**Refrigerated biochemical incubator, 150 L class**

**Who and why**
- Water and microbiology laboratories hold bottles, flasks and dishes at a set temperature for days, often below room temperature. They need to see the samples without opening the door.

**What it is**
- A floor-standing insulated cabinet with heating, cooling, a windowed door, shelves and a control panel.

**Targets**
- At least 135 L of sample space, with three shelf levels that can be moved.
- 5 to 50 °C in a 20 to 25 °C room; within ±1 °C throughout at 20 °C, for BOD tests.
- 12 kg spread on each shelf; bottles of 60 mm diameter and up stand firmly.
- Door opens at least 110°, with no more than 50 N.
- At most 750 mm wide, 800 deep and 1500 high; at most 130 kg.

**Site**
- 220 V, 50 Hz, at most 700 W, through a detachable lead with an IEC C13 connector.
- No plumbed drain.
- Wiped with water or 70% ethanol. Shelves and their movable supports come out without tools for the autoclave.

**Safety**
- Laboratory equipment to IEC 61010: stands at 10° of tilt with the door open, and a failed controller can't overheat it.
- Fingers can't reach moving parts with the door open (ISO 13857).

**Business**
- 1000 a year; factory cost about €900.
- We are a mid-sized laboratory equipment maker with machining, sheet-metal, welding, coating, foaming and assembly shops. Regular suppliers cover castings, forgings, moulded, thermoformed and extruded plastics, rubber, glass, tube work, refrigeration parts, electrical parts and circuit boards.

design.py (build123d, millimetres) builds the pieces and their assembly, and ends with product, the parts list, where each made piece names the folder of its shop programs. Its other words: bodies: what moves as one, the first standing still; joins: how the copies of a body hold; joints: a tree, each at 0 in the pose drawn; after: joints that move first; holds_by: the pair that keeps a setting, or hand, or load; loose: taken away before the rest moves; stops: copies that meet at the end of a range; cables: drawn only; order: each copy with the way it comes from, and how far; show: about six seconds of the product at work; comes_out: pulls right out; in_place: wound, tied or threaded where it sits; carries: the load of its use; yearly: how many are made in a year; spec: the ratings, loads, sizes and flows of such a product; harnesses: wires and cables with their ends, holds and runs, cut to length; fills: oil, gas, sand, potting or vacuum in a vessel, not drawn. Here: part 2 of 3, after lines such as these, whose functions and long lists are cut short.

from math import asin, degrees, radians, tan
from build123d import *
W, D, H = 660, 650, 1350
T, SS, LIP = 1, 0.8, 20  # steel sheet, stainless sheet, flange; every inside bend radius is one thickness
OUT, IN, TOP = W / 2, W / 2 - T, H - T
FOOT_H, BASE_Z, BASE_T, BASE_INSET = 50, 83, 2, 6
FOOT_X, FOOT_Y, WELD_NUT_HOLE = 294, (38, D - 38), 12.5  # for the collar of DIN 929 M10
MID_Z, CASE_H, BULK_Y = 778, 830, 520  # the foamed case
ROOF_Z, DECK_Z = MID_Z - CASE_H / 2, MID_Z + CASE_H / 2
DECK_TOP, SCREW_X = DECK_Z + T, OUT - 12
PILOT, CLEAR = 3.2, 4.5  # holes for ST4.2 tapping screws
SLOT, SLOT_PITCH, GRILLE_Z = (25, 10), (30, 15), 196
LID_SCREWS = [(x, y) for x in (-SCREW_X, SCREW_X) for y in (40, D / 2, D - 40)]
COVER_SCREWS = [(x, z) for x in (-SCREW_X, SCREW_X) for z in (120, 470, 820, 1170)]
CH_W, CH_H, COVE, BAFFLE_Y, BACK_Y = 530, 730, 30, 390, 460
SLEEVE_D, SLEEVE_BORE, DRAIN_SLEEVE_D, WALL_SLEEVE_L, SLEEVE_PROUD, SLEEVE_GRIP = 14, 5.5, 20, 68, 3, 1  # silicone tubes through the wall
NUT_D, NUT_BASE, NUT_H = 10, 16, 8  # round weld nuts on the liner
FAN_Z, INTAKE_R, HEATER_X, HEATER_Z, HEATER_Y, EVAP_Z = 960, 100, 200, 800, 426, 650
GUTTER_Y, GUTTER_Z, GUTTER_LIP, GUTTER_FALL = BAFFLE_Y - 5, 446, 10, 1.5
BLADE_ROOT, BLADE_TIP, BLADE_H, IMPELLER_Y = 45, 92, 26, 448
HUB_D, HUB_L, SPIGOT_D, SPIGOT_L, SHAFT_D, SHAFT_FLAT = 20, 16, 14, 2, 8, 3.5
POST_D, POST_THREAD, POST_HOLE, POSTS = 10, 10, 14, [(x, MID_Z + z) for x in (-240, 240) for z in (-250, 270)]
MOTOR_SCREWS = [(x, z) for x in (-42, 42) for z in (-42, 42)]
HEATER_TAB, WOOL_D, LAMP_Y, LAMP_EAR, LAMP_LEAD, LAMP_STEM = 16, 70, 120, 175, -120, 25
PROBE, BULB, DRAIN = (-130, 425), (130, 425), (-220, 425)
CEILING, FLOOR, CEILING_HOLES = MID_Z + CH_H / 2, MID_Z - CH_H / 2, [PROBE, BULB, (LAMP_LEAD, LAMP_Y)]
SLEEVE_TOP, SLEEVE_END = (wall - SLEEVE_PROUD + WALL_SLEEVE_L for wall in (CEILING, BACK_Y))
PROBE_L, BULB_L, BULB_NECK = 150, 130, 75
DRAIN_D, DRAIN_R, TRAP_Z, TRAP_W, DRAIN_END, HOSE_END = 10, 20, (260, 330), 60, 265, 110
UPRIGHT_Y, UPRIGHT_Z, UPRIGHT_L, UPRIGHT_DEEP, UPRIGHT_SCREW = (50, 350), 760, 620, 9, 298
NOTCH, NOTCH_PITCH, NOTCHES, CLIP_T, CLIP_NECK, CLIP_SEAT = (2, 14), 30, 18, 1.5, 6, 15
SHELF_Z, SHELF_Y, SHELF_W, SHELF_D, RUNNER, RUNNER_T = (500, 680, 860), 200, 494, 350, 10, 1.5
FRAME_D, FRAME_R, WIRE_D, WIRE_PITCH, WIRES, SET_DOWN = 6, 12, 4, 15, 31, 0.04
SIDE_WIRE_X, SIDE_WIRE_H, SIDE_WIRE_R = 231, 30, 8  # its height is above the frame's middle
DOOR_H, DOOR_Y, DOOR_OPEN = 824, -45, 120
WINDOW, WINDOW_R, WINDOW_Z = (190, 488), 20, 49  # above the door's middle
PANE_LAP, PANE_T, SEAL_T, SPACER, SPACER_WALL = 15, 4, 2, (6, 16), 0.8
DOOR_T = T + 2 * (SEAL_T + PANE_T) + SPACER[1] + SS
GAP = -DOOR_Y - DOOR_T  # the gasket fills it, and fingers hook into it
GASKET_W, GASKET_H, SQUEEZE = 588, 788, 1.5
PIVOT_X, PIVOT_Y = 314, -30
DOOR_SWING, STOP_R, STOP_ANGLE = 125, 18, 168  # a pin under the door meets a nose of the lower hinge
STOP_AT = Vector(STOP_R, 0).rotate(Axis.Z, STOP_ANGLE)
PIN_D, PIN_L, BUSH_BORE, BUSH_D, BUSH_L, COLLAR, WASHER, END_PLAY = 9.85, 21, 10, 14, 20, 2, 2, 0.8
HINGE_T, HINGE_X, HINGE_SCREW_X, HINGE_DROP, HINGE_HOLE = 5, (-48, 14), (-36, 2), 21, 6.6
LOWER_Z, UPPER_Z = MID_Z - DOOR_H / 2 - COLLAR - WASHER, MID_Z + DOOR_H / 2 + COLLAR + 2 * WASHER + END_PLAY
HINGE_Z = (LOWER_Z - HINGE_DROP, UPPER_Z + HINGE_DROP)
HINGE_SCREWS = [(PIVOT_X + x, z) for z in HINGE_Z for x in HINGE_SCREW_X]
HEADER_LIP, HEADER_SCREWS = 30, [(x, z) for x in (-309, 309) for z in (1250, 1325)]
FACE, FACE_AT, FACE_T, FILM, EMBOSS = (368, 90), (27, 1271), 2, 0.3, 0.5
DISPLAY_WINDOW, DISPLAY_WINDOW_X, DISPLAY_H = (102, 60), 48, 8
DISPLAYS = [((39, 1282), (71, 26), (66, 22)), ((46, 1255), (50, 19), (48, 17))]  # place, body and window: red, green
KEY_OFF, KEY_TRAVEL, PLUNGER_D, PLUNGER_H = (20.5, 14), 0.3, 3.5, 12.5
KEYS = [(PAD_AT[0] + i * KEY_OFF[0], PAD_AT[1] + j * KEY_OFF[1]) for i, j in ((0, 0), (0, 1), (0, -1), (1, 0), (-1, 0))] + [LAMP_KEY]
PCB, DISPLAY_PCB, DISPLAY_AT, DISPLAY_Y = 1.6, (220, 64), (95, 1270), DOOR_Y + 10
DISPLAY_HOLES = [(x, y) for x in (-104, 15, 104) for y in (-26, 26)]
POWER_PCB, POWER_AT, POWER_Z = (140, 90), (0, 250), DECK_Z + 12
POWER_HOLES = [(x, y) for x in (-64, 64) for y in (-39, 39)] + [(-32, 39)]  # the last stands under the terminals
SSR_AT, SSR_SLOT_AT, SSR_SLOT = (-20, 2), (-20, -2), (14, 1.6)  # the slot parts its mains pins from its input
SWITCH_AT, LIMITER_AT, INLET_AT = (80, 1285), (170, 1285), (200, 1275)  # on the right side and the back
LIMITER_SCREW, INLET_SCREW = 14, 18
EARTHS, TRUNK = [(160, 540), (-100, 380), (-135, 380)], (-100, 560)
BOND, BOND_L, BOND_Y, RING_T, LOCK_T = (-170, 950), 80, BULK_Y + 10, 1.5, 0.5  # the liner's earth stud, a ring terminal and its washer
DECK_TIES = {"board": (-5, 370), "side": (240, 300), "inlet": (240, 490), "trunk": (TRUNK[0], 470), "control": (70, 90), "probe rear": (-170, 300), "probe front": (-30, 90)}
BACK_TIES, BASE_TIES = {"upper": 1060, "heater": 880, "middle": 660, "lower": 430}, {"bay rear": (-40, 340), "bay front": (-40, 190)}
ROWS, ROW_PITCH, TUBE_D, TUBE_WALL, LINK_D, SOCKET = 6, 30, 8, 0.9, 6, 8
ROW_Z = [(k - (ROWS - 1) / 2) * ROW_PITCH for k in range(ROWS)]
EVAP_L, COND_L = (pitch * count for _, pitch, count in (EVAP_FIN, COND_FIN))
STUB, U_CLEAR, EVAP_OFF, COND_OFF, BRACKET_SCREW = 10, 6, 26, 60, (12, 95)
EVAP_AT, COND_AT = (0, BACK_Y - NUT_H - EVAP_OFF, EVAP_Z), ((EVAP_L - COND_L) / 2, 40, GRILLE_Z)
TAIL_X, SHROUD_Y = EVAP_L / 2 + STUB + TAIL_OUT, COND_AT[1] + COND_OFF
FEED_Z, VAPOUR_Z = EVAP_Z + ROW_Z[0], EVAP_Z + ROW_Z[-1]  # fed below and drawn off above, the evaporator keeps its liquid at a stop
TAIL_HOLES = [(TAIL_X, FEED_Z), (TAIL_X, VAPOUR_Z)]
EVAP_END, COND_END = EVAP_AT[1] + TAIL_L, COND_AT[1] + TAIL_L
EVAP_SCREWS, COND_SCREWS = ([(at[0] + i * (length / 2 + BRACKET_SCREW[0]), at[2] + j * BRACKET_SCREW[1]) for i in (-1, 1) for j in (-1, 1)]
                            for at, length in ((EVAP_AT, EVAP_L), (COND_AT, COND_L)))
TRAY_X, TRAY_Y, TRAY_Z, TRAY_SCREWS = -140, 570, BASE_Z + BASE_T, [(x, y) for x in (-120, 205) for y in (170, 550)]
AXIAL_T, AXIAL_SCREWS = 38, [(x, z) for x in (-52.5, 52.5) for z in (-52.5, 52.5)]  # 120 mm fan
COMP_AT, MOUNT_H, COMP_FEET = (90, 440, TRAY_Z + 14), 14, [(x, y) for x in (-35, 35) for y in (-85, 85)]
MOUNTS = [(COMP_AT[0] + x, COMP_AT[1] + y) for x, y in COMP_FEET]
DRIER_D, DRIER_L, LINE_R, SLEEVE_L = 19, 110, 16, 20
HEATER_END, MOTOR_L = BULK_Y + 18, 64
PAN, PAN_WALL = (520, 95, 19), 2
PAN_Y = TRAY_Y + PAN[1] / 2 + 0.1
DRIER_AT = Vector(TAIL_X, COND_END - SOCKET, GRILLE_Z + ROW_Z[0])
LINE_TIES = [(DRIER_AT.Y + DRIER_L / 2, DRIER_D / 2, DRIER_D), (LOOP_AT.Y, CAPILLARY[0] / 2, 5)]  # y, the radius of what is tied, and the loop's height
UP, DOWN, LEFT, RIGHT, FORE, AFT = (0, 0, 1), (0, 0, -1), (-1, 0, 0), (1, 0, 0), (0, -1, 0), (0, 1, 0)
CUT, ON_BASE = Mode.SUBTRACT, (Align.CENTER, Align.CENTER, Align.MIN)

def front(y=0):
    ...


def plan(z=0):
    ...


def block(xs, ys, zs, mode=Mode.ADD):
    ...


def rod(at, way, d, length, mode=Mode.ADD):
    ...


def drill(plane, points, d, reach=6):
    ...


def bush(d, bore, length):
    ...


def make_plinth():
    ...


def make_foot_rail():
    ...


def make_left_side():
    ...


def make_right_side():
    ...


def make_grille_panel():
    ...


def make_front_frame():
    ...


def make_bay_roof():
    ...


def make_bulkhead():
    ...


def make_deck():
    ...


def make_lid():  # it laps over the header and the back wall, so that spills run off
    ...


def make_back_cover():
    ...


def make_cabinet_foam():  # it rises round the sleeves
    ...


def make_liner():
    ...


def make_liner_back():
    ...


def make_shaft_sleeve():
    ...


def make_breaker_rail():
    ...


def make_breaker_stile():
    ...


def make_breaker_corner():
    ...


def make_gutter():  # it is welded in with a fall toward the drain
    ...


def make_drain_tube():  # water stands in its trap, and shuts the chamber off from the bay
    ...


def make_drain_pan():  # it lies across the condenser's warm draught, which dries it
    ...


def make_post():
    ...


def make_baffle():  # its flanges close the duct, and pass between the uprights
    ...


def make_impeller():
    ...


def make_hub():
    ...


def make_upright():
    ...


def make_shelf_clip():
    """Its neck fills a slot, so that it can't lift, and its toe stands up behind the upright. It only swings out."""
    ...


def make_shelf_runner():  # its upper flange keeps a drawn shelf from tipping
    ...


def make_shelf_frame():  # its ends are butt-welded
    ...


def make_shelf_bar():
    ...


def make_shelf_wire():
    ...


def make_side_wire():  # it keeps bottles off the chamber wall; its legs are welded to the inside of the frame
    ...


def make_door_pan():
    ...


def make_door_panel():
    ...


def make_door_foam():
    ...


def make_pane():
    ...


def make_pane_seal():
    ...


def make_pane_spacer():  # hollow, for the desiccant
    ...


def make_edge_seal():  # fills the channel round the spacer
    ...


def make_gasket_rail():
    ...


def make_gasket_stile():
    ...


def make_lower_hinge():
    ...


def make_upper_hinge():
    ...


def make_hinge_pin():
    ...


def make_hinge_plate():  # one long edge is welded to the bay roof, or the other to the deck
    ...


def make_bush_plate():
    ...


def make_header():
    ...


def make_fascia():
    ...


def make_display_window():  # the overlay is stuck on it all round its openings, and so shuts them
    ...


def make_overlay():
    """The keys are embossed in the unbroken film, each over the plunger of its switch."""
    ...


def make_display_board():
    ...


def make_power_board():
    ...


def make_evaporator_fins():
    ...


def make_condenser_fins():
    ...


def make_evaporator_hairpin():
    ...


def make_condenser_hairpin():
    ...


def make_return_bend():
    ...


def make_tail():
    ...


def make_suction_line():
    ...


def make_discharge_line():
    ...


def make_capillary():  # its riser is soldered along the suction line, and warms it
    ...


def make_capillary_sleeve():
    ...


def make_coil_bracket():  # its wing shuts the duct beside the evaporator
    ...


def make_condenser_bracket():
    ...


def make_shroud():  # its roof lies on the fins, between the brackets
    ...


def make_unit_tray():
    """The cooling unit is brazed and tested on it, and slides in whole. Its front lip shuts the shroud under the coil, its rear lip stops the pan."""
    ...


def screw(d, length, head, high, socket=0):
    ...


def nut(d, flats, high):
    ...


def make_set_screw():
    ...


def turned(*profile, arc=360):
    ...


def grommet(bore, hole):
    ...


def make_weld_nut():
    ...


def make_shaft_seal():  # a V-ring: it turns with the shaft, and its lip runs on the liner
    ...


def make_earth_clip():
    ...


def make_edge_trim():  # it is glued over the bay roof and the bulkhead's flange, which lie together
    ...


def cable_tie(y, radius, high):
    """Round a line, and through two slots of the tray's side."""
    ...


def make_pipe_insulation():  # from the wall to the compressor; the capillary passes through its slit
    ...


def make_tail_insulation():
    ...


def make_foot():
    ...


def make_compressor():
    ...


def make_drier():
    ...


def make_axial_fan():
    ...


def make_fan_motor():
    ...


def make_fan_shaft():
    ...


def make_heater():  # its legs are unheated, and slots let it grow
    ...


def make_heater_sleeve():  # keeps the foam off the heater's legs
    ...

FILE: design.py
def make_lamp():
    with BuildPart() as part:
        block((-LAMP_EAR - 8, LAMP_EAR + 8), (-11, 11), (-1.5, 0))
        rod((-140, 0, -20), RIGHT, 16, 280)
        for x in (-142, 142):
            block((x - 6, x + 6), (-11, 11), (-31, 0))
        rod((LAMP_LEAD, 0, 0), UP, 6, LAMP_STEM)  # its leads are potted in it
        drill(plan(), [(-LAMP_EAR, 0), (LAMP_EAR, 0)], CLEAR)
    return part.part


def make_probe():
    return turned((0, -PROBE_L), (3, -PROBE_L), (3, 0), (5, 0), (5, 16), (0, 16))


def make_bulb():  # a guard tube over the capillary passes the wall, and the whole bulb hangs in the duct
    return turned((0, -BULB_NECK - BULB_L), (3, -BULB_NECK - BULB_L), (3, 0), (5, 0), (5, 3), (1.5, 6), (0, 6))


def make_display(size, seen):
    """Four seven-segment digits, their bars standing a little proud of the face."""
    pitch, high = seen[0] / 4, seen[1] - 4
    with BuildPart() as part:
        Box(*size, DISPLAY_H, align=ON_BASE)
        with BuildSketch(part.faces().sort_by(Axis.Z)[-1]):
            with GridLocations(pitch, 0, 4, 1):
                with GridLocations(0, high / 2, 1, 3):
                    Rectangle(0.4 * pitch, 1.4)
                with GridLocations(0.55 * pitch, high / 2, 2, 2):
                    Rectangle(1.4, high / 2 - 2)
        extrude(amount=FILM)
    return part.part


def make_key_switch():
    with BuildPart() as part:
        Box(6, 6, 3.5, align=ON_BASE)
        rod((0, 0, 2 - KEY_TRAVEL), UP, PLUNGER_D + 0.1, 3, CUT)
    return part.part


def make_key_plunger():
    return bush(PLUNGER_D, 0, PLUNGER_H - 2)


def make_solid_state_relay():
    """It stands on four pins, the second at the origin, with a finned sink clipped to its back."""
    with BuildPart() as part:
        block((-2.75, 2.75), (-11.8, 6.7), (4, 24))
        for y in (5.08, 0, -7.62, -10.16):
            block((-0.3, 0.3), (y - 0.4, y + 0.4), (0, 4))
        block((2.75, 4.75), (-14.5, 9.5), (8, 44))
        with Locations((9.75, -2.5, 33)), GridLocations(0, 5.7, 1, 5):
            Box(12, 1.2, 22)
    return part.part


def make_switch():
    with BuildPart() as part:
        block((-13.9, 13.9), (-10.9, 10.9), (-20, 0))
        block((-15.5, 15.5), (-12.5, 12.5), (0, 2))
        block((-14.4, 14.4), (-4, 4), (-T - 2, -T))  # catches
        block((-12, 12), (-8.7, 8.7), (-6, 2), CUT)
        drill(front(), [(0, 0)], 3.1, 10)
        with Locations((0, 0, -24)), GridLocations(12, 11, 2, 2):
            Box(0.8, 6.3, 8)
    return part.part


def make_rocker():
    with BuildPart() as part:
        with BuildSketch(front()):
            Polygon((-10.5, -2), (10.5, -2), (10.5, 5), (0, 3.5), (-10.5, 5), align=None)
        extrude(amount=8.5, both=True)
        rod((0, -9.9, 0), AFT, 3, 19.8)
    return part.part


def make_limiter():
    with BuildPart() as part:
        block((-17, 17), (-22, 22), (-32, 0))
        drill(plan(), [(0, -LIMITER_SCREW), (0, LIMITER_SCREW)], 4, 9)
        drill(plan(), [(0, 0)], 6.1, 12)
        with Locations((0, 0, -36)), GridLocations(0, 20, 1, 2):
            Box(0.8, 6.3, 8)
    return part.part


def make_limiter_spindle():
    with BuildPart() as part:
        rod((0, 0, -12), UP, 6, 28)
        block((1.6, 4), (-4, 4), (6, 16), CUT)
    return part.part


def make_limiter_dial():
    with BuildPart() as part:
        add(turned((0, 5), (19, 5), (19, 2), (21, 2), (21, 7), (14, 8), (13, 20), (0, 20)))
        add(make_limiter_spindle(), mode=CUT)
        with Locations((0, 0, 8)), PolarLocations(18.5, 10, start_angle=180, angular_range=300):
            Box(5, 0.6, 2.4, mode=CUT)
    return part.part


def make_inlet():  # IEC 60320 C14
    with BuildPart() as part:
        block((-22, 22), (-17, 17), (0, 3))
        block((-13.5, 13.5), (-15.5, 15.5), (-20, 0))
        block((-12.3, 12.3), (-2.5, 14), (-14, 3), CUT)
        block((-11, 11), (-14, -5), (3, 4))  # fuse drawer
        for x, y in ((-7, 3.5), (7, 3.5), (0, 7.5)):
            block((x - 1, x + 1), (y - 2, y + 2), (-14, 0))
        for x, y in ((-8, -8), (8, -8), (0, 8)):
            block((x - 3.15, x + 3.15), (y - 0.4, y + 0.4), (-28, -20))
        drill(plan(), [(-INLET_SCREW, 0), (INLET_SCREW, 0)], 3.3)
    return part.part


def make_tie_mount():
    with BuildPart() as part:
        Box(20, 20, 1.5, align=ON_BASE)
        Box(9, 6, 5, align=ON_BASE)
        block((-5, 5), (-2, 2), (1.5, 3.5), CUT)
    return part.part


def aim(at, way):
    return Plane(at, z_dir=way).location


def on(plane, points, way):
    """Places at points of a plane, with z along way."""
    return [aim(plane.from_local_coords(point), way) for point in points]


TIES = {**{name: Plane((TRUNK[0], BULK_Y + T, z), x_dir=RIGHT, z_dir=AFT) for name, z in BACK_TIES.items()},
        **{name: Plane((*at, TRAY_Z)) for name, at in BASE_TIES.items()}, **{name: Plane((*at, DECK_TOP)) for name, at in DECK_TIES.items()}}

if __name__ == "__main__":
    tapping, fan_screw, small_tapping = screw(4.2, 9.5, 8, 3.5), screw(4, 45, 8, 3.1), screw(2.9, 9.5, 5.5, 2.4)
    m3, m4, m6 = screw(3, 6, 5.6, 2.4), screw(4, 8, 8, 3.1), screw(6, 12, 10.5, 3.3, 4)
    m4_nut, m6_nut, weld_nut, liner_nut = nut(4, 7, 3.2), nut(6, 10, 7), make_weld_nut(), bush(NUT_D, 4, NUT_H) + bush(NUT_BASE, 4, 1)
    clinch_nut = turned((2, -0.9), (2.7, -0.9), (2.7, 0), (3.95, 0), (3.95, 2), (2, 2))
    foot, rail, hinge_plate, bush_plate, pin, post = make_foot(), make_foot_rail(), make_hinge_plate(), make_bush_plate(), make_hinge_pin(), make_post()
    upright, clip, runner, frame, bar, wire = make_upright(), make_shelf_clip(), make_shelf_runner(), make_shelf_frame(), make_shelf_bar(), make_shelf_wire()
    pane, seal, gasket_rail, gasket_stile = make_pane(), make_pane_seal(), make_gasket_rail(), make_gasket_stile()
    evap_hairpin, cond_hairpin, link, tail, bracket = make_evaporator_hairpin(), make_condenser_hairpin(), make_return_bend(), make_tail(), make_coil_bracket()
    key_switch, plunger, tie_mount, cond_bracket = make_key_switch(), make_key_plunger(), make_tie_mount(), make_condenser_bracket()
    breaker_rail, breaker_stile, breaker_corner = make_breaker_rail(), make_breaker_stile(), make_breaker_corner()
    hinge_bush = turned((BUSH_BORE / 2, -COLLAR), (10, -COLLAR), (10, 0), (BUSH_D / 2 + 0.04, 0), (BUSH_D / 2 + 0.04, BUSH_L + COLLAR), (0, BUSH_L + COLLAR), (0, BUSH_L), (BUSH_BORE / 2, BUSH_L))
    mount = turned((3, 0), (14, 0), (14, MOUNT_H), (7, MOUNT_H), (7, MOUNT_H + 5), (3, MOUNT_H + 5))
    wall_sleeve, leg_sleeve = bush(SLEEVE_D, SLEEVE_BORE, WALL_SLEEVE_L), bush(SLEEVE_D, 7.5, WALL_SLEEVE_L)
    stud, washer, earth_stud, lock_washer = bush(6, 0, 35), bush(18, 6.4, 1.6), bush(4, 0, 12), bush(8, 4.3, LOCK_T)
    thrust_washer, heater_sleeve, side_wire = bush(20, 10.5, WASHER), make_heater_sleeve(), make_side_wire()
    short_standoff, long_standoff = bush(4.2, 3, DISPLAY_Y - DOOR_Y), bush(4.2, 3, POWER_Z - DECK_Z)
    short_magnet, long_magnet = Box(GASKET_W + 1, 9, 3), Box(GASKET_H + 20, 9, 3)

    feet = [(x, y) for y in FOOT_Y for x in (-FOOT_X, FOOT_X)]
    chamber, door, glazing = Pos(Z=MID_Z), Pos(0, DOOR_Y, MID_Z), Pos(0, DOOR_Y + T, MID_Z + WINDOW_Z)
    door_ends = [Pos(PIVOT_X, PIVOT_Y, MID_Z - DOOR_H / 2), Pos(PIVOT_X, PIVOT_Y, MID_Z + DOOR_H / 2) * Rot(X=180)]
    seals = [Pos(0, -GAP, MID_Z) * Rot(Y=90 * k) * Plane((0, 0, (GASKET_H, GASKET_W)[k % 2] / 2), x_dir=LEFT, z_dir=AFT).location for k in range(4)]
    rims = [chamber * Rot(Y=90 * k) * Plane((0, 0, (CH_H, CH_W)[k % 2] / 2), x_dir=LEFT, z_dir=AFT).location for k in range(4)]
    in_gasket = Pos(0, 5, GAP - 2.2)
    evaporator, condenser = Pos(EVAP_AT), Pos(COND_AT)
    coils = [(evaporator, EVAP_L / 2), (condenser, COND_L / 2)]
    rotor = Plane((0, IMPELLER_Y, FAN_Z), x_dir=RIGHT, z_dir=FORE).location
    walls = [Pos(s * CH_W / 2, y) * Rot(Z=90 + 90 * s) for s in (-1, 1) for y in UPRIGHT_Y]
    shelves = [Pos(0, SHELF_Y, z + RUNNER_T + FRAME_D / 2) for z in SHELF_Z]
    displays = [Pos(x, DISPLAY_Y, z) * Rot(X=90) for (x, z), _, _ in DISPLAYS]
    keys = [Pos(x, DISPLAY_Y, z) * Rot(X=90) for x, z in KEYS]
    display_holes = [(DISPLAY_AT[0] + x, DISPLAY_AT[1] + z) for x, z in DISPLAY_HOLES]
    power_holes = [(POWER_AT[0] + x, POWER_AT[1] + y) for x, y in POWER_HOLES]
    switch, limiter = Pos(OUT, *SWITCH_AT) * Rot(Y=90), Pos(IN, *LIMITER_AT) * Rot(Y=90)
    inlet = Plane((INLET_AT[0], D - T, INLET_AT[1]), x_dir=LEFT, z_dir=AFT).location
    heater_tabs = [(x, HEATER_Z + HEATER_TAB) for x in (-HEATER_X, HEATER_X)]
    lamp_ears = [(-LAMP_EAR, LAMP_Y), (LAMP_EAR, LAMP_Y)]
    upright_seats = [wall * aim((0, 0, UPRIGHT_Z + z), RIGHT) for wall in walls for z in (-UPRIGHT_SCREW, UPRIGHT_SCREW)]
    fan_holes = [(COND_AT[0] + x, GRILLE_Z + z) for x, z in AXIAL_SCREWS]

    assembly = Compound(children=[
        Location() * make_plinth(),  # Plinth-1
        *[Pos(0, y, FOOT_H) * rail for y in FOOT_Y],  # Foot rail
        *[Pos(x, y, FOOT_H + BASE_T) * weld_nut for x, y in feet],  # Weld nut
        *[Pos(x, y) * foot for x, y in feet],  # Foot
        Location() * make_grille_panel(),  # Grille panel-1
        Location() * make_front_frame(),  # Front frame-1
        *[Pos(PIVOT_X, T, z) * Rot(X=-90) * hinge_plate for z in HINGE_Z],  # Hinge plate
        Location() * make_left_side(),  # Left side-1
        Location() * make_right_side(),  # Right side-1
        Location() * make_bay_roof(),  # Bay roof-1
        Pos(0, BULK_Y, MID_Z) * make_bulkhead(),  # Bulkhead-1
        Location() * make_deck(),  # Deck-1
        Pos(Z=TOP) * make_lid(),  # Lid-1
        *[at * tapping for at in on(plan(H), LID_SCREWS, UP)],  # Lid screw
        Pos(Y=D) * make_back_cover(),  # Back cover-1
        *[at * tapping for at in on(front(D + T), COVER_SCREWS, AFT)],  # Cover screw
        chamber * make_cabinet_foam(),  # Cabinet foam-1
        chamber * make_liner(),  # Liner-1
        Pos(0, BACK_Y, MID_Z) * make_liner_back(),  # Liner back-1
        *[at * breaker_rail for at in rims[::2]],  # Breaker rail
        *[at * breaker_stile for at in rims[1::2]],  # Breaker stile
        *[at * Pos((CH_W, CH_H)[k % 2] / 2 - COVE, -COVE) * breaker_corner for k, at in enumerate(rims)],  # Breaker corner
        *[at * liner_nut for at in upright_seats + on(plan(CEILING), lamp_ears, DOWN) + on(front(BACK_Y), EVAP_SCREWS + heater_tabs, FORE)],  # Liner nut
        Pos(-CH_W / 2, 0, GUTTER_Z) * Rot(Y=-GUTTER_FALL) * make_gutter(),  # Gutter-1
        Location() * make_drain_tube(),  # Drain tube-1
        aim((*DRAIN, FLOOR + SLEEVE_PROUD), DOWN) * bush(DRAIN_SLEEVE_D, DRAIN_D - 0.5, WALL_SLEEVE_L),  # Drain sleeve-1
        Pos(DRAIN[0], PAN_Y, HOSE_END) * bush(DRAIN_D + 4, DRAIN_D - 0.4, DRAIN_END + 20 - HOSE_END),  # Drain hose-1
        Pos(0, PAN_Y, BASE_Z) * make_drain_pan(),  # Drain pan-1
        *[at * post for at in on(front(BAFFLE_Y), POSTS, AFT)],  # Post
        aim((BOND[0], BACK_Y + SS, BOND[1]), AFT) * bush(4, 0, BOND_L),  # Liner stud-1
        Pos(Y=BAFFLE_Y - SS) * make_baffle(),  # Baffle-1
        *[at * m4 for at in on(front(BAFFLE_Y - SS), POSTS, FORE)],  # Baffle screw
        Pos(0, BULK_Y + T, FAN_Z) * Rot(X=-90) * make_fan_motor(),  # Fan motor-1
        rotor * make_fan_shaft(),  # Fan shaft-1
        aim((0, BACK_Y + SS, FAN_Z), AFT) * make_shaft_sleeve(),  # Shaft sleeve-1
        aim((0, BACK_Y, FAN_Z), FORE) * make_shaft_seal(),  # Shaft seal-1
        *[Pos(Z=FAN_Z) * at * tapping for at in on(front(BULK_Y + T + 2), MOTOR_SCREWS, AFT)],  # Motor screw
        rotor * Pos(Z=-T) * make_impeller(),  # Impeller-1
        rotor * make_hub(),  # Hub-1
        rotor * aim((SHAFT_FLAT + 6, 0, HUB_L / 2), RIGHT) * make_set_screw(),  # Set screw-1
        Pos(0, BACK_Y, HEATER_Z) * make_heater(),  # Heater-1
        *[Pos(x, BACK_Y + SS, HEATER_Z) * Rot(X=-90) * heater_sleeve for x in (-HEATER_X, HEATER_X)],  # Heater sleeve
        *[at * m4 for at in on(front(BACK_Y - NUT_H - 1.5), heater_tabs, FORE)],  # Heater screw
        Plane((-HEATER_X, HEATER_END - 8, HEATER_Z), x_dir=UP, z_dir=AFT).location * make_earth_clip(),  # Earth clip-1
        Pos(0, LAMP_Y, CEILING - NUT_H) * make_lamp(),  # Lamp-1
        *[at * m4 for at in on(plan(CEILING - NUT_H - 1.5), lamp_ears, DOWN)],  # Lamp screw
        *[at * wall_sleeve for at in on(plan(SLEEVE_TOP), CEILING_HOLES, DOWN) + on(front(BACK_Y - SLEEVE_PROUD), TAIL_HOLES, AFT)],  # Wall sleeve
        *[aim((x, BACK_Y - SLEEVE_PROUD, HEATER_Z), AFT) * leg_sleeve for x in (-HEATER_X, HEATER_X)],  # Leg sleeve
        Pos(*TRUNK, DECK_TOP) * grommet(20, 26),  # Trunk grommet-1
        Pos(0, BULK_Y + LIP, ROOF_Z) * make_edge_trim(),  # Edge trim-1
        Pos(*PROBE, SLEEVE_TOP) * make_probe(),  # Probe-1
        Pos(*BULB, SLEEVE_TOP) * make_bulb(),  # Limiter bulb-1
        *[wall * Pos(Z=UPRIGHT_Z) * upright for wall in walls],  # Upright
        *[seat * Pos(Z=UPRIGHT_DEEP) * m4 for seat in upright_seats],  # Upright screw
        *[wall * Pos(UPRIGHT_DEEP, 0, z) * Rot(X=90) * clip for z in SHELF_Z for wall in walls],  # Shelf clip
        *[Pos(0, SHELF_Y, z + RUNNER / 2) * Rot(Z=turn) * Pos(X=UPRIGHT_DEEP + CLIP_NECK - CH_W / 2) * runner for z in SHELF_Z for turn in (0, 180)],  # Shelf runner
        *[shelf * frame for shelf in shelves],  # Shelf frame
        *[shelf * Pos(FRAME_D - SHELF_W / 2, y) * Rot(Y=90) * bar for shelf in shelves for y in (-SHELF_D / 6, SHELF_D / 6)],  # Shelf bar
        *[shelf * aim(((k - WIRES // 2) * WIRE_PITCH, -SHELF_D / 2, (FRAME_D + WIRE_D) / 2 - SET_DOWN), AFT) * wire for shelf in shelves for k in range(WIRES)],  # Shelf wire
        *[shelf * Pos(X=x) * side_wire for shelf in shelves for x in (-SIDE_WIRE_X, SIDE_WIRE_X)],  # Side wire
        door * make_door_pan(),  # Door pan-1
        door * make_door_foam(),  # Door foam-1
        door * Pos(Y=DOOR_T - SS) * make_door_panel(),  # Door panel-1
        *[glazing * Pos(Y=y) * seal for y in (0, SEAL_T + 2 * PANE_T + SPACER[1])],  # Pane seal
        *[glazing * Pos(Y=SEAL_T + y) * Rot(X=-90) * pane for y in (0, PANE_T + SPACER[1])],  # Pane
        glazing * Pos(Y=SEAL_T + PANE_T + SPACER[1] / 2) * Rot(X=-90) * make_pane_spacer(),  # Pane spacer-1
        glazing * Pos(Y=SEAL_T + PANE_T) * make_edge_seal(),  # Edge seal-1
        *[at * gasket_rail for at in seals[::2]],  # Gasket rail
        *[at * gasket_stile for at in seals[1::2]],  # Gasket stile
        *[at * in_gasket * short_magnet for at in seals[::2]],  # Short magnet
        *[at * in_gasket * long_magnet for at in seals[1::2]],  # Long magnet
        *[end * Pos(Z=T) * bush_plate for end in door_ends],  # Bush plate
        *[end * hinge_bush for end in door_ends],  # Hinge bush
        *[Pos(PIVOT_X, PIVOT_Y, z) * thrust_washer for z in (LOWER_Z, UPPER_Z - 2 * WASHER, UPPER_Z - WASHER)],  # Thrust washer
        Pos(PIVOT_X, 0, LOWER_Z) * make_lower_hinge(),  # Lower hinge-1
        Pos(PIVOT_X, 0, UPPER_Z) * make_upper_hinge(),  # Upper hinge-1
        *[aim((PIVOT_X, PIVOT_Y, z), way) * pin for z, way in ((LOWER_Z, UP), (UPPER_Z, DOWN))],  # Hinge pin
        Pos(PIVOT_X, PIVOT_Y, LOWER_Z) * Pos(STOP_AT) * pin,  # Stop pin-1
        *[at * m6 for at in on(front(-HINGE_T), HINGE_SCREWS, FORE)],  # Hinge screw
        Location() * make_header(),  # Header-1
        *[at * tapping for at in on(front(T), HEADER_SCREWS, AFT)],  # Header screw
        Pos(Y=DOOR_Y) * make_fascia(),  # Fascia-1
        Pos(DISPLAY_WINDOW_X, DOOR_Y, FACE_AT[1]) * make_display_window(),  # Display window-1
        Pos(Y=DOOR_Y - FACE_T) * make_overlay(),  # Overlay-1
        *[at * short_standoff for at in on(front(DOOR_Y), display_holes, AFT)],  # Display standoff
        Pos(DISPLAY_AT[0], DISPLAY_Y, DISPLAY_AT[1]) * Rot(X=-90) * make_display_board(),  # Display board-1
        *[at * m3 for at in on(front(DISPLAY_Y + PCB), display_holes, AFT)],  # Display screw
        displays[0] * make_display(*DISPLAYS[0][1:]),  # Red display-1
        displays[1] * make_display(*DISPLAYS[1][1:]),  # Green display-1
        *[key * key_switch for key in keys],  # Key switch
        *[key * Pos(Z=2) * plunger for key in keys],  # Key plunger
        *[at * long_standoff for at in on(plan(DECK_Z), power_holes, UP)],  # Power standoff
        Pos(*POWER_AT, POWER_Z) * make_power_board(),  # Power board-1
        Pos(*POWER_AT, POWER_Z + PCB) * Pos(*SSR_AT) * make_solid_state_relay(),  # Solid-state relay-1
        *[at * m3 for at in on(plan(POWER_Z + PCB), power_holes, UP)],  # Power screw
        switch * make_switch(),  # Mains switch-1
        switch * Rot(Y=-10) * make_rocker(),  # Rocker-1
        limiter * make_limiter(),  # Limiter-1
        limiter * make_limiter_spindle(),  # Limiter spindle-1
        limiter * make_limiter_dial(),  # Limiter dial-1
        *[limiter * Pos(0, y, T) * m4 for y in (-LIMITER_SCREW, LIMITER_SCREW)],  # Limiter screw
        inlet * make_inlet(),  # Mains inlet-1
        *[inlet * Pos(x, 0, 3) * small_tapping for x in (-INLET_SCREW, INLET_SCREW)],  # Inlet screw
        *[Pos(*at, DECK_Z) * earth_stud for at in EARTHS],  # Earth stud
        *[at * lock_washer for at in on(plan(DECK_TOP + RING_T), EARTHS, UP) + on(front(BOND_Y + RING_T), [BOND], AFT)],  # Lock washer
        *[at * m4_nut for at in on(plan(DECK_TOP + RING_T + LOCK_T), EARTHS, UP) + on(front(BOND_Y), [BOND], FORE) + on(front(BOND_Y + RING_T + LOCK_T), [BOND], AFT)],  # Earth nut
        *[at * tie_mount for at in TIES.values()],  # Tie mount
        evaporator * Pos(X=-EVAP_L / 2) * Rot(Y=90) * make_evaporator_fins(),  # Evaporator fins-1
        condenser * Pos(X=-COND_L / 2) * Rot(Y=90) * make_condenser_fins(),  # Condenser fins-1
        *[evaporator * Pos(-EVAP_L / 2 - U_CLEAR, 0, z + ROW_PITCH / 2) * evap_hairpin for z in ROW_Z[::2]],  # Evaporator hairpin
        *[condenser * Pos(-COND_L / 2 - U_CLEAR, 0, z + ROW_PITCH / 2) * cond_hairpin for z in ROW_Z[::2]],  # Condenser hairpin
        *[coil * Pos(end + STUB + U_CLEAR, 0, z + ROW_PITCH / 2) * Rot(Z=180) * link for coil, end in coils for z in ROW_Z[1:-1:2]],  # Return bend
        *[coil * Pos(end + STUB, 0, z) * tail for coil, end in coils for z in (ROW_Z[0], ROW_Z[-1])],  # Tail
        *[evaporator * Rot(Y=turn) * Pos(X=EVAP_L / 2) * bracket for turn in (180, 0)],  # Coil bracket
        *[condenser * Rot(Y=turn) * Pos(X=COND_L / 2) * cond_bracket for turn in (180, 0)],  # Condenser bracket
        *[at * m4 for at in on(front(BACK_Y - NUT_H - T), EVAP_SCREWS, FORE)],  # Evaporator screw
        *[at * tapping for at in on(front(SHROUD_Y - T), COND_SCREWS, FORE)],  # Condenser screw
        Pos(COND_AT[0], SHROUD_Y, GRILLE_Z) * make_shroud(),  # Shroud-1
        Location() * make_unit_tray(),  # Unit tray-1
        *[at * tapping for at in on(plan(TRAY_Z), TRAY_SCREWS, UP)],  # Tray screw
        Pos(COND_AT[0], SHROUD_Y + T, GRILLE_Z) * Rot(X=-90) * make_axial_fan(),  # Condenser fan-1
        *[at * clinch_nut for at in on(front(SHROUD_Y), fan_holes, FORE)],  # Fan nut
        *[at * fan_screw for at in on(front(SHROUD_Y + T + AXIAL_T), fan_holes, AFT)],  # Fan screw
        Pos(COMP_AT) * make_compressor(),  # Compressor-1
        *[Pos(*at, BASE_Z) * stud for at in MOUNTS],  # Mount stud
        *[Pos(*at, TRAY_Z) * mount for at in MOUNTS],  # Rubber mount
        *[Pos(*at, TRAY_Z + MOUNT_H + 5) * washer for at in MOUNTS],  # Mount washer
        *[Pos(*at, TRAY_Z + MOUNT_H + 6.6) * m6_nut for at in MOUNTS],  # Mount nut
        Location() * make_discharge_line(),  # Discharge line-1
        aim(DRIER_AT, AFT) * make_drier(),  # Drier-1
        Location() * make_capillary(),  # Capillary-1
        aim((TAIL_X, EVAP_END + 5 - SLEEVE_L, FEED_Z), AFT) * make_capillary_sleeve(),  # Capillary sleeve-1
        Location() * make_suction_line(),  # Suction line-1
        Location() * cable_tie(*LINE_TIES[0]),  # Drier tie-1
        Location() * cable_tie(*LINE_TIES[1]),  # Coil tie-1
        Location() * make_pipe_insulation(),  # Pipe insulation-1
        Pos(TAIL_X, SLEEVE_END, FEED_Z) * Rot(X=-90) * make_tail_insulation(),  # Tail insulation-1
    ])


def n(piece, *numbers):
    """Copies of a piece by name: n("Foot", 1, 4) is Foot-1 to Foot-4."""
    return [f"{piece}-{k}" for k in range(numbers[0], numbers[-1] + 1)] if numbers else [f"{piece}-1"]


def made(material, finish, *names):
    return {name: {"folder": name.lower().replace(" ", "_"), "material": material, "finish": finish} for name in names}


def bought(what, *names, **more):
    return {name: {"bought": what, **more} for name in names}


def joined(how, piece, *others):
    return [[copy, piece, how] for copies in others for copy in copies]


def paired(how, copies, others):
    return [[a, b, how] for a, b in zip(copies, others)]


def put(copies, way=UP, travel=30, **more):
    return {"put": copies, "from": way, "travel": travel, **more}


def lead(copies, *path):
    return {"put": copies, "path": path}


def group(name, *steps):
    return {"group": name, "steps": steps}


def coil_steps(name, k, bracket):
    return group(name.lower(), put(n(f"{name} fins")), put(n(bracket, 1), LEFT), put(n(bracket, 2), RIGHT), put(n(f"{name} hairpin", 1, 3), LEFT, 460),
                 put(n("Return bend", 2 * k + 1, 2 * k + 2) + n("Tail", 2 * k + 1, 2 * k + 2), RIGHT))


def runner_steps(k):
    """A runner is offered up tilted; its toes go into their slots, and it swings down."""
    s = 1 if k % 2 else -1
    slot_top = [s * (UPRIGHT_DEEP - T / 2 - CH_W / 2), 0, SHELF_Z[(k - 1) // 2] + CLIP_SEAT + NOTCH[1]]
    return (group(f"runner {k}", put(n("Shelf clip", 2 * k - 1, 2 * k)), put(n("Shelf runner", k))),
            {**lead([f"@runner {k}"], (0, 0, -5), (30 * s, 0, 0), (0, -SHELF_TRAVEL, 0)), "turn": {"at": slot_top, "axis": [0, -s, 0], "angle": 45}})


def coil_joins(name, k, bracket):
    pins = n(f"{name} hairpin", 1, 3)
    return ([join for plate in n(f"{name} fins") + n(bracket, 1, 2) for join in joined("crimp", plate, pins)]  # a mandrel expands the tubes into the collars
            + paired("solder", 2 * n("Return bend", 2 * k + 1, 2 * k + 2), pins[:2] + pins[1:]) + paired("solder", n("Tail", 2 * k + 1, 2 * k + 2), pins[::2]))


def shelf(k):
    return n("Shelf frame", k + 1), n("Shelf bar", 2 * k + 1, 2 * k + 2), n("Shelf wire", WIRES * k + 1, WIRES * (k + 1)), n("Side wire", 2 * k + 1, 2 * k + 2)


def ties(*names):
    return {name: {"tie": f"Tie mount-{k}", "at": tuple(seat.origin + seat.z_dir * 10), "along": tuple(seat.y_dir)}
            for k, (name, seat) in enumerate(TIES.items(), 1) if name in names}


def tied(*via):
    return {"via": via, "cover": "ties"}


def socket(board, ref, **more):
    return {"board": f"{board} board-1", "ref": ref, **more}


def terminal(copy, by, at, out, **more):
    return {"on": copy, "by": by, "at": at, "out": out, **more}


def tabs(copy, out, *places):
    return terminal(copy, "spade 6.3", [sum(axis) / len(places) for axis in zip(*places)], out, pins={str(k): at for k, at in enumerate(places, 1)})


def act(name, joint, span, grip, at, by, curve):
    source = "worked" if isinstance(by[-1], list) else "usual values of such a bought unit"
    return {"act": name, "joint": joint, "from": span[0], "to": span[1], "grip": grip, "at": at, "by": by, "curve": curve, "source": source}


WHITE, STEEL, STAINLESS = "#e4e5e2 paint", "steel DC01", "stainless steel 304"
A2 = {"material": STAINLESS, "finish": "stainless steel"}
BREAKERS = n("Breaker rail", 1, 2) + n("Breaker stile", 1, 2) + n("Breaker corner", 1, 4)
KEY_NAMES = ["set key", "up key", "down key", "right key", "left key", "lamp key"]
GASKETS = ["Gasket rail-1", "Gasket stile-1", "Gasket rail-2", "Gasket stile-2"]
SIDES = n("Left side") + n("Right side")
SHELF_BACK, SHELF_TRAVEL = SHELF_Y + SHELF_D / 2 - BAFFLE_Y + SS, 400
CONTROL = {"+5V": "red", "LAMP_ON": "white", "HEAT_ON": "orange", "COOL_ON": "blue", "LOW_ON": "green", "MID_ON": "yellow", "HIGH_ON": "grey", "GND": "black"}
LIVE, NEUTRAL, EARTH = "0.75 mm2 brown", "0.75 mm2 blue", "0.75 mm2 green-yellow"
RELAY_BOX = Vector(COMP_AT) + (-130, 0, 80)
DOOR_EDGE, MAGNETS = [12 - OUT, -GAP, 1000], n("Long magnet", 1, 2) + n("Short magnet", 1, 2)

product = {
    "name": "Refrigerated biochemical incubator, 150 L",
    "yearly": 1000,
    "pieces": {
        **made(STEEL, WHITE, "Plinth", "Foot rail", "Grille panel", "Front frame", "Left side", "Right side", "Bay roof", "Bulkhead", "Deck", "Lid", "Back cover", "Header"),
        **made("mild steel S235", WHITE, "Hinge plate"),
        **made(STEEL, "#4a86d8 paint", "Door pan"),
        **made("mild steel S235", "#4a86d8 paint", "Bush plate"),
        **made("galvanised steel DX51D", "zinc steel", "Shroud", "Unit tray"),
        **made(STAINLESS, "stainless steel", "Liner", "Liner back", "Gutter", "Drain tube", "Post", "Baffle", "Impeller", "Hub", "Upright", "Shelf clip", "Shelf runner",
               "Shelf frame", "Shelf bar", "Shelf wire", "Side wire", "Door panel", "Lower hinge", "Upper hinge", "Hinge pin"),
        **made("foam", "#e8dca8 plastic", "Cabinet foam", "Door foam"),  # rigid polyurethane, foamed in place between the skins
        **made("PVC", "light grey plastic", "Breaker rail", "Breaker stile", "Breaker corner"),
        **made("ABS", "light grey plastic", "Shaft sleeve"),
        **made("cast polyurethane", "black rubber", "Edge seal"),
        "Stop pin": {"folder": "hinge_pin", "material": STAINLESS, "finish": "stainless steel"},
        **made("TPE", "light grey rubber", "Gasket rail", "Gasket stile"),
        **made("rubber EPDM", "black rubber", "Pane seal"),  # glazing tape, which seals by its adhesive faces
        **made("soda-lime glass", "clear", "Pane"),  # toughened, once it is cut and its edges are ground
        **made("aluminium 5052-H32", "aluminium", "Coil bracket", "Condenser bracket"),
        **made("aluminium 3003-H14", "black anodised aluminium", "Pane spacer"),  # its inner wall is pricked with fine holes
        **made("aluminium 1050-H14", "aluminium", "Evaporator fins", "Condenser fins"),
        **made("copper", "copper", "Evaporator hairpin", "Condenser hairpin", "Return bend", "Tail", "Discharge line", "Suction line", "Capillary", "Capillary sleeve"),
        **made("PP", "white plastic", "Drain pan"),
        **made("ABS", "#2f62c4 plastic", "Fascia"),
        **made("PET", "#69728c plastic", "Overlay"),
        **made("PET", "clear", "Display window"),
        **made("FR4", "green", "Display board", "Power board"),
        **bought("TAPPING 4.2x9.5", "Lid screw", "Cover screw", "Motor screw", "Header screw", "Condenser screw", "Tray screw"),
        **bought("ISO7045 M4x45", "Fan screw"),
        **bought("CLINCH M4", "Fan nut"),
        **bought("TAPPING 2.9x9.5", "Inlet screw"),
        **bought("ISO7045 M3x6", "Display screw", "Power screw"),
        **bought("ISO7045 M4x8", "Baffle screw", "Limiter screw", "Heater screw", "Lamp screw", "Evaporator screw", "Upright screw", **A2),
        **bought("ISO7380 M6x12", "Hinge screw", **A2),
        **bought("ISO4026 M5x6", "Set screw", **A2),  # set with thread-locker
        **bought("STANDOFF M3x10", "Display standoff"),
        **bought("STANDOFF M3x12", "Power standoff"),
        **bought("STUD M4x12", "Earth stud"),
        **bought("ISO4032 M4", "Earth nut"),
        **bought("serrated lock washer DIN 6798, 4.3 x 8", "Lock washer", **A2),
        **bought("STUD M6x35", "Mount stud"),
        **bought("ISO7040 M6", "Mount nut"),
        **bought("NYLON M10", "Thrust washer"),
        **bought("large washer ISO 7093, 6.4 x 18", "Mount washer", material="mild steel S235", finish="zinc steel"),
        **bought("weld nut DIN 929 M10", "Weld nut", material="mild steel S235", finish=WHITE, threads=[{"male": False, "d": 10, "pitch": 1.5, "from": [0, 0, -1.15], "to": [0, 0, 8]}]),
        **bought("stainless round weld nut M4, 10 x 8, base 16", "Liner nut", threads=[{"male": False, "d": 4, "pitch": 0.7, "from": [0, 0, 0], "to": [0, 0, NUT_H]}], **A2),
        **bought("stainless weld stud M4 x 80", "Liner stud", threads=[{"male": True, "d": 4, "pitch": 0.7, "from": [0, 0, 2], "to": [0, 0, BOND_L]}], **A2),
        **bought("earthing spring clip for 8 mm tube, with 6.3 tab", "Earth clip", **A2),
        **bought("V-ring shaft seal VA-8", "Shaft seal", material="rubber FKM", finish="black rubber"),
        **bought("nylon cable tie 4.8 x 120", "Drier tie", "Coil tie", material="PA6", finish="white plastic", flexible=True),
        **bought("rubber foot 58 x 50 with steel stud M10 x 20", "Foot", finish="black rubber", grams=130,
                 threads=[{"male": True, "d": 10, "pitch": 1.5, "from": [0, 0, FOOT_H], "to": [0, 0, FOOT_H + 20]}]),
        **bought("flanged nylon bush with closed end, 10 x 14 x 24", "Hinge bush", material="PA6", finish="white plastic"),
        **bought("flexible ferrite magnet strip 9 x 3 x 589", "Short magnet", finish="black plastic", grams=58),
        **bought("flexible ferrite magnet strip 9 x 3 x 808", "Long magnet", finish="black plastic", grams=78),
        **bought("mineral wool pipe section 15 x 70, 59 long", "Heater sleeve", material="ceramic fibre board", finish="#c8b878 plastic", grams=25),
        **bought("slit self-sealing foam pipe insulation 8 x 26", "Pipe insulation", material="foam", finish="black rubber"),
        **bought("slit self-sealing foam pipe insulation 6 x 24", "Tail insulation", material="foam", finish="black rubber"),
        **bought("silicone hose 9.6 x 14", "Drain hose", material="silicone", finish="white rubber"),
        **bought("silicone tube 5.5 x 14, 68 long", "Wall sleeve", material="silicone", finish="white rubber"),
        **bought("silicone tube 9.5 x 20, 68 long", "Drain sleeve", material="silicone", finish="white rubber"),
        **bought("silicone tube 7.5 x 14, 68 long", "Leg sleeve", material="silicone", finish="white rubber"),
        **bought("rubber grommet 20 x 26", "Trunk grommet", material="rubber EPDM", finish="black rubber"),
        **bought("push-on PVC edge trim for 2 mm, 600 long", "Edge trim", material="PVC", finish="black plastic"),

        **bought("rubber compressor mount 28 x 19", "Rubber mount", material="rubber NR", finish="black rubber"),
        **bought("self-adhesive cable tie mount 20 x 20", "Tie mount", material="PA6", finish="white plastic"),
        **bought("hermetic compressor R134a 220 V 150 W with start relay, capacitor and overload", "Compressor", material="mild steel S235", finish="black paint", grams=7500),
        **bought("copper filter drier 19 x 110", "Drier", material="copper", finish="copper", grams=45),
        **bought("axial fan 120 x 38, 220 V 20 W", "Condenser fan", finish="black paint", grams=500),
        **bought("three-speed fan motor 220 V 30 W 1400 rpm with long shaft", "Fan motor", finish="zinc steel", grams=1500),
        **bought("three-speed fan motor 220 V 30 W 1400 rpm with long shaft", "Fan shaft", **A2),
        **bought("finned tubular heater 220 V 400 W", "Heater", grams=380, **A2),
        **bought("sealed LED tube lamp 5 V 2 W, 300 long", "Lamp", finish="white plastic", grams=80),
        **bought("Pt100 probe 6 x 150, three-wire", "Probe", **A2),
        **bought("sensing bulb 6 x 130 of the capillary limiter, on a guard tube 6 x 75", "Limiter bulb", **A2),
        **bought("capillary thermostat, over-temperature cut-out 0 to 90 C, 250 V 16 A", "Limiter", finish="zinc steel", grams=70,
                 threads=[{"male": False, "d": 4, "pitch": 0.7, "from": [0, y, 0], "to": [0, y, -9]} for y in (-LIMITER_SCREW, LIMITER_SCREW)]),
        **bought("capillary thermostat, over-temperature cut-out 0 to 90 C, 250 V 16 A", "Limiter spindle", finish="brass"),
        **bought("thermostat knob 42 with scale, for a 6 mm D shaft", "Limiter dial", material="ABS", finish="black plastic"),
        **bought("snap-in rocker switch, two poles, 250 V 16 A", "Mains switch", material="PA6", finish="black plastic"),
        **bought("snap-in rocker switch, two poles, 250 V 16 A", "Rocker", material="PA6", finish="green plastic"),
        **bought("mains inlet C14 with fuse 5 x 20, T6.3 A 250 V", "Mains inlet", material="PA6", finish="black plastic"),
        **bought("tact switch 6 x 6 x 12.5, 1.6 N", "Key switch", "Key plunger", finish="black plastic"),
        **bought("solid-state relay S202S02, 250 V 8 A, with clip-on heat sink 20 K/W", "Solid-state relay", finish="black plastic", grams=16),
        **bought("four-digit LED display 8041AS, 0.8 inch, red", "Red display", finish="#e0405a plastic", grams=14),
        **bought("four-digit LED display 0.56 inch, green", "Green display", finish="#8fd070 plastic", grams=8),
    },
    "bodies": {
        "cabinet": n("Plinth"),
        "door": (n("Door pan") + n("Door foam") + n("Door panel") + n("Pane seal", 1, 2) + n("Pane", 1, 2) + n("Pane spacer") + n("Edge seal") + GASKETS + n("Short magnet", 1, 2)
                 + n("Long magnet", 1, 2) + n("Bush plate", 1, 2) + n("Hinge bush", 1, 2) + n("Stop pin")),
        "rotor": n("Fan shaft") + n("Hub") + n("Impeller") + n("Set screw") + n("Shaft seal"),
        "rocker": n("Rocker"), "dial": n("Limiter spindle") + n("Limiter dial"), "pan": n("Drain pan"),
        **{f"shelf {k + 1}": sum(shelf(k), []) for k in range(3)},
        **{name: n("Key plunger", k) for k, name in enumerate(KEY_NAMES, 1)},
    },
    "joins": [
        # Spot and stitch welds of the shell, TIG seams of the liner, hinges, impeller and runners, resistance welds of the shelves
        *joined("weld", "Plinth-1", n("Foot rail", 1, 2), n("Grille panel"), SIDES), *paired("weld", n("Weld nut", 1, 4), sorted(2 * n("Foot rail", 1, 2))),
        *[join for panel in SIDES for join in joined("weld", panel, n("Grille panel"), n("Front frame"), n("Bay roof"), n("Bulkhead"), n("Deck"))],
        *joined("weld", "Bay roof-1", n("Grille panel"), n("Bulkhead"), n("Hinge plate", 1)), *joined("weld", "Deck-1", n("Front frame"), n("Bulkhead"), n("Hinge plate", 2)),
        *joined("weld", "Grille panel-1", n("Hinge plate"), n("Front frame")), ["Hinge plate-2", "Front frame-1", "weld"],
        *joined("weld", "Liner-1", n("Liner back"), n("Gutter"), n("Liner nut", 1, 10)), ["Drain tube-1", "Gutter-1", "weld"],
        *joined("weld", "Liner back-1", n("Post", 1, 4), n("Liner nut", 11, 16), n("Liner stud"), n("Gutter")), ["Shroud-1", "Unit tray-1", "weld"], ["Stop pin-1", "Bush plate-1", "weld"],
        *paired("weld", n("Hinge pin", 1, 2), n("Lower hinge") + n("Upper hinge")), *joined("weld", "Door pan-1", n("Bush plate", 1, 2)), ["Hub-1", "Impeller-1", "weld"],
        *[join for k in range(3) for join in joined("weld", f"Shelf frame-{k + 1}", *shelf(k)[1:])],
        *paired("weld", n("Shelf clip", 1, 12), [runner for runner in n("Shelf runner", 1, 6) for _ in UPRIGHT_Y]),
        *[join for k in range(3) for bar in shelf(k)[1] for join in joined("weld", bar, shelf(k)[2])],
        # The foam bonds the skins; sealant and adhesive tape
        *joined("glue", "Cabinet foam-1", SIDES, n("Liner"), n("Liner back"), n("Bay roof"), n("Bulkhead"), n("Deck"), n("Front frame")),
        *joined("glue", "Door foam-1", n("Door pan"), n("Door panel")), ["Door panel-1", "Door pan-1", "glue"],
        *joined("glue", "Liner-1", BREAKERS), *joined("glue", "Front frame-1", BREAKERS),
        *joined("glue", "Liner back-1", n("Heater sleeve", 1, 2), n("Shaft sleeve")), *joined("glue", "Edge seal-1", n("Pane", 1, 2), n("Pane spacer")),
        *paired("glue", 2 * n("Pane seal", 1, 2), n("Door pan") + n("Door panel") + n("Pane", 1, 2)), *joined("glue", "Pane spacer-1", n("Pane", 1, 2)),
        *joined("glue", "Door panel-1", GASKETS), *paired("weld", GASKETS, GASKETS[1:] + GASKETS[:1]),
        *joined("glue", "Header-1", n("Fascia"), n("Display window")), *joined("glue", "Overlay-1", n("Fascia"), n("Display window")),
        ["Pipe insulation-1", "Suction line-1", "glue"], ["Tail insulation-1", "Tail-1", "glue"], ["Edge trim-1", "Bay roof-1", "glue"],
        *joined("glue", "Bulkhead-1", n("Tie mount", 1, 4)), *joined("glue", "Unit tray-1", n("Tie mount", 5, 6)), *joined("glue", "Deck-1", n("Tie mount", 7, 13)),
        # Studs and standoffs clinch themselves into the sheet
        *joined("press", "Unit tray-1", n("Mount stud", 1, 4)), *joined("press", "Deck-1", n("Earth stud", 1, 3), n("Power standoff", 1, 5)),
        *joined("press", "Header-1", n("Display standoff", 1, 6)), *joined("press", "Shroud-1", n("Fan nut", 1, 4)),
        # Tight seats and catches
        *paired("press", n("Hinge bush", 1, 2), n("Bush plate", 1, 2)), ["Limiter dial-1", "Limiter spindle-1", "press"],
        *paired("press", n("Probe") + n("Limiter bulb"), n("Wall sleeve", 1, 2)), ["Shaft seal-1", "Fan shaft-1", "press"], ["Earth clip-1", "Heater-1", "clamp"],
        *joined("press", "Liner-1", n("Wall sleeve", 1, 3), n("Drain sleeve")), *joined("press", "Liner back-1", n("Wall sleeve", 4, 5), n("Leg sleeve", 1, 2)),
        *paired("tie", n("Drier") + n("Capillary"), n("Drier tie") + n("Coil tie")), *joined("tie", "Unit tray-1", n("Drier tie"), n("Coil tie")),
        ["Mains switch-1", "Right side-1", "snap"], ["Trunk grommet-1", "Deck-1", "snap"], ["Drain hose-1", "Drain tube-1", "press"],
        *paired("rests", n("Shelf clip", 1, 12), 3 * n("Upright", 1, 4)),  # each stands on the lower edge of its slot
        *joined("solder", "Display board-1", n("Red display"), n("Green display"), n("Key switch", 1, 6)), ["Solid-state relay-1", "Power board-1", "solder"],
        # The refrigerant circuit is brazed by torch, with wet rags on the tails to spare the sleeves and foam, then evacuated and charged with R134a
        *coil_joins("Evaporator", 0, "Coil bracket"), *coil_joins("Condenser", 1, "Condenser bracket"),
        *joined("solder", "Discharge line-1", n("Compressor"), n("Tail", 4)), *joined("solder", "Drier-1", n("Tail", 3), n("Capillary")),
        *joined("solder", "Capillary sleeve-1", n("Capillary"), n("Tail", 1)), *joined("solder", "Suction line-1", n("Tail", 2), n("Compressor"), n("Capillary")),
    ],
    "joints": [
        {"name": "door", "type": "hinge", "on": "cabinet", "moves": "door", "at": [PIVOT_X, PIVOT_Y, MID_Z], "axis": UP, "range": [0, DOOR_SWING]},  # the magnet strips hold it shut
        {"name": "fan", "type": "hinge", "on": "cabinet", "moves": "rotor", "at": [0, IMPELLER_Y, FAN_Z], "axis": AFT},
        {"name": "mains", "type": "hinge", "on": "cabinet", "moves": "rocker", "at": [OUT, *SWITCH_AT], "axis": AFT, "range": [0, 20], "holds_by": ["Mains switch-1", "Rocker-1"]},
        {"name": "limit", "type": "hinge", "on": "cabinet", "moves": "dial", "at": [OUT, *LIMITER_AT], "axis": RIGHT, "range": [-135, 135], "holds_by": ["Limiter-1", "Limiter spindle-1"]},
        {"name": "pan", "type": "slide", "on": "cabinet", "moves": "pan", "at": [0, PAN_Y, BASE_Z], "axis": AFT, "range": [0, PAN[1]], "loose": True},
        *[{"name": f"shelf {k + 1}", "type": "slide", "on": "cabinet", "moves": f"shelf {k + 1}", "at": [0, SHELF_Y, z], "axis": FORE, "range": [SHELF_BACK, SHELF_TRAVEL],
           "comes_out": True, "after": {"door": DOOR_OPEN}} for k, z in enumerate(SHELF_Z)],
        *[{"name": name, "type": "slide", "on": "cabinet", "moves": name, "at": [x, DISPLAY_Y, z], "axis": AFT, "range": [0, KEY_TRAVEL]} for name, (x, z) in zip(KEY_NAMES, KEYS)],
    ],
    "stops": [{"joint": "door", "at": 0, "between": ["Short magnet-1", "Front frame-1"]},  # all four strips land on the frame, through the gasket's skin
              {"joint": "door", "at": DOOR_SWING, "between": ["Stop pin-1", "Lower hinge-1"]}, {"joint": "pan", "at": 0, "between": ["Drain pan-1", "Unit tray-1"]},
              *[{"joint": f"shelf {k}", "at": SHELF_BACK, "between": [f"Shelf frame-{k}", "Baffle-1"]} for k in (1, 2, 3)]],
    "cables": [{"d": 1.2, "finish": "copper", "through": [["cabinet", [IN - 16, LIMITER_AT[0] + 22, LIMITER_AT[1]], AFT], ["cabinet", [*BULB, SLEEVE_TOP + 6], DOWN]]}],  # the limiter's capillary tube
    "harnesses": [
        {"name": "Mains", "after": "Tie mount-13",
         "ends": {"in": socket("Power", "J1"), "heat": socket("Power", "J2"), "cool": socket("Power", "J3"), "speed": socket("Power", "J4"),
                  "socket": tabs("Mains inlet-1", FORE, *[(INLET_AT[0] + x, D - T - 28, INLET_AT[1] + z) for x, z in ((8, -8), (-8, -8), (0, 8))]),
                  "switch": tabs("Mains switch-1", LEFT, *[(OUT - 28, SWITCH_AT[0] + y, SWITCH_AT[1] + z) for z in (6, -6) for y in (-5.5, 5.5)]),
                  "limiter": tabs("Limiter-1", LEFT, *[(IN - 40, LIMITER_AT[0] + y, LIMITER_AT[1]) for y in (-10, 10)]),
                  "left leg": tabs("Heater-1", AFT, (-HEATER_X, HEATER_END + 8, HEATER_Z)), "right leg": tabs("Heater-1", AFT, (HEATER_X, HEATER_END + 8, HEATER_Z)),
                  "sheath": tabs("Earth clip-1", UP, (-HEATER_X, HEATER_END - 5, HEATER_Z + 13)),
                  "motor": terminal("Fan motor-1", "lead", (-42, BULK_Y + 30, FAN_Z), LEFT, row=AFT, pitch=3),
                  "liner": terminal("Liner stud-1", "ring M4", (BOND[0], BOND_Y, BOND[1]), UP, row=AFT),
                  "compressor": terminal("Compressor-1", "screw", tuple(RELAY_BOX), LEFT, row=AFT, pitch=6),
                  **{f"earth {k}": terminal(f"Earth stud-{k}", "ring M4", (*at, DECK_TOP), AFT, row=UP) for k, at in enumerate(EARTHS, 1)}},
         "holds": ties("board", "side", "inlet", "trunk", *BACK_TIES),
         "runs": [["earth 1", 120, "socket", 160, "inlet", 200, "side", 200, "limiter"], tied("side", 300, "switch"),
                  tied("side", 420, [200, 420, DECK_TOP + 20], [40, 440, DECK_TOP + 20], "board"),
                  *[["board", 100, ref] for ref in ("in", "heat", "cool", "speed")], ["board", 175, "trunk"], ["earth 2", 85, "trunk"], ["earth 3", 100, "trunk"],
                  tied("trunk", 270, [*TRUNK, DECK_TOP + 10], [*TRUNK, DECK_Z - 30], "upper"), ["upper", 135, "motor"], ["upper", 140, "liner"],
                  ["upper", 190, "heater", 230, "middle", 240, "lower"],
                  {"via": ["lower", 360, [*TRUNK, ROOF_Z + LIP], [*TRUNK, ROOF_Z - 2 * LIP], [TRUNK[0], RELAY_BOX.Y, RELAY_BOX.Z], "compressor"],
                   "cover": "sleeve", "dressed": True},  # bent clear of the bay roof's edge
                  ["heater", 160, "left leg"], ["heater", 140, "sheath"], ["heater", 375, [100, 590, HEATER_Z], "right leg"]],
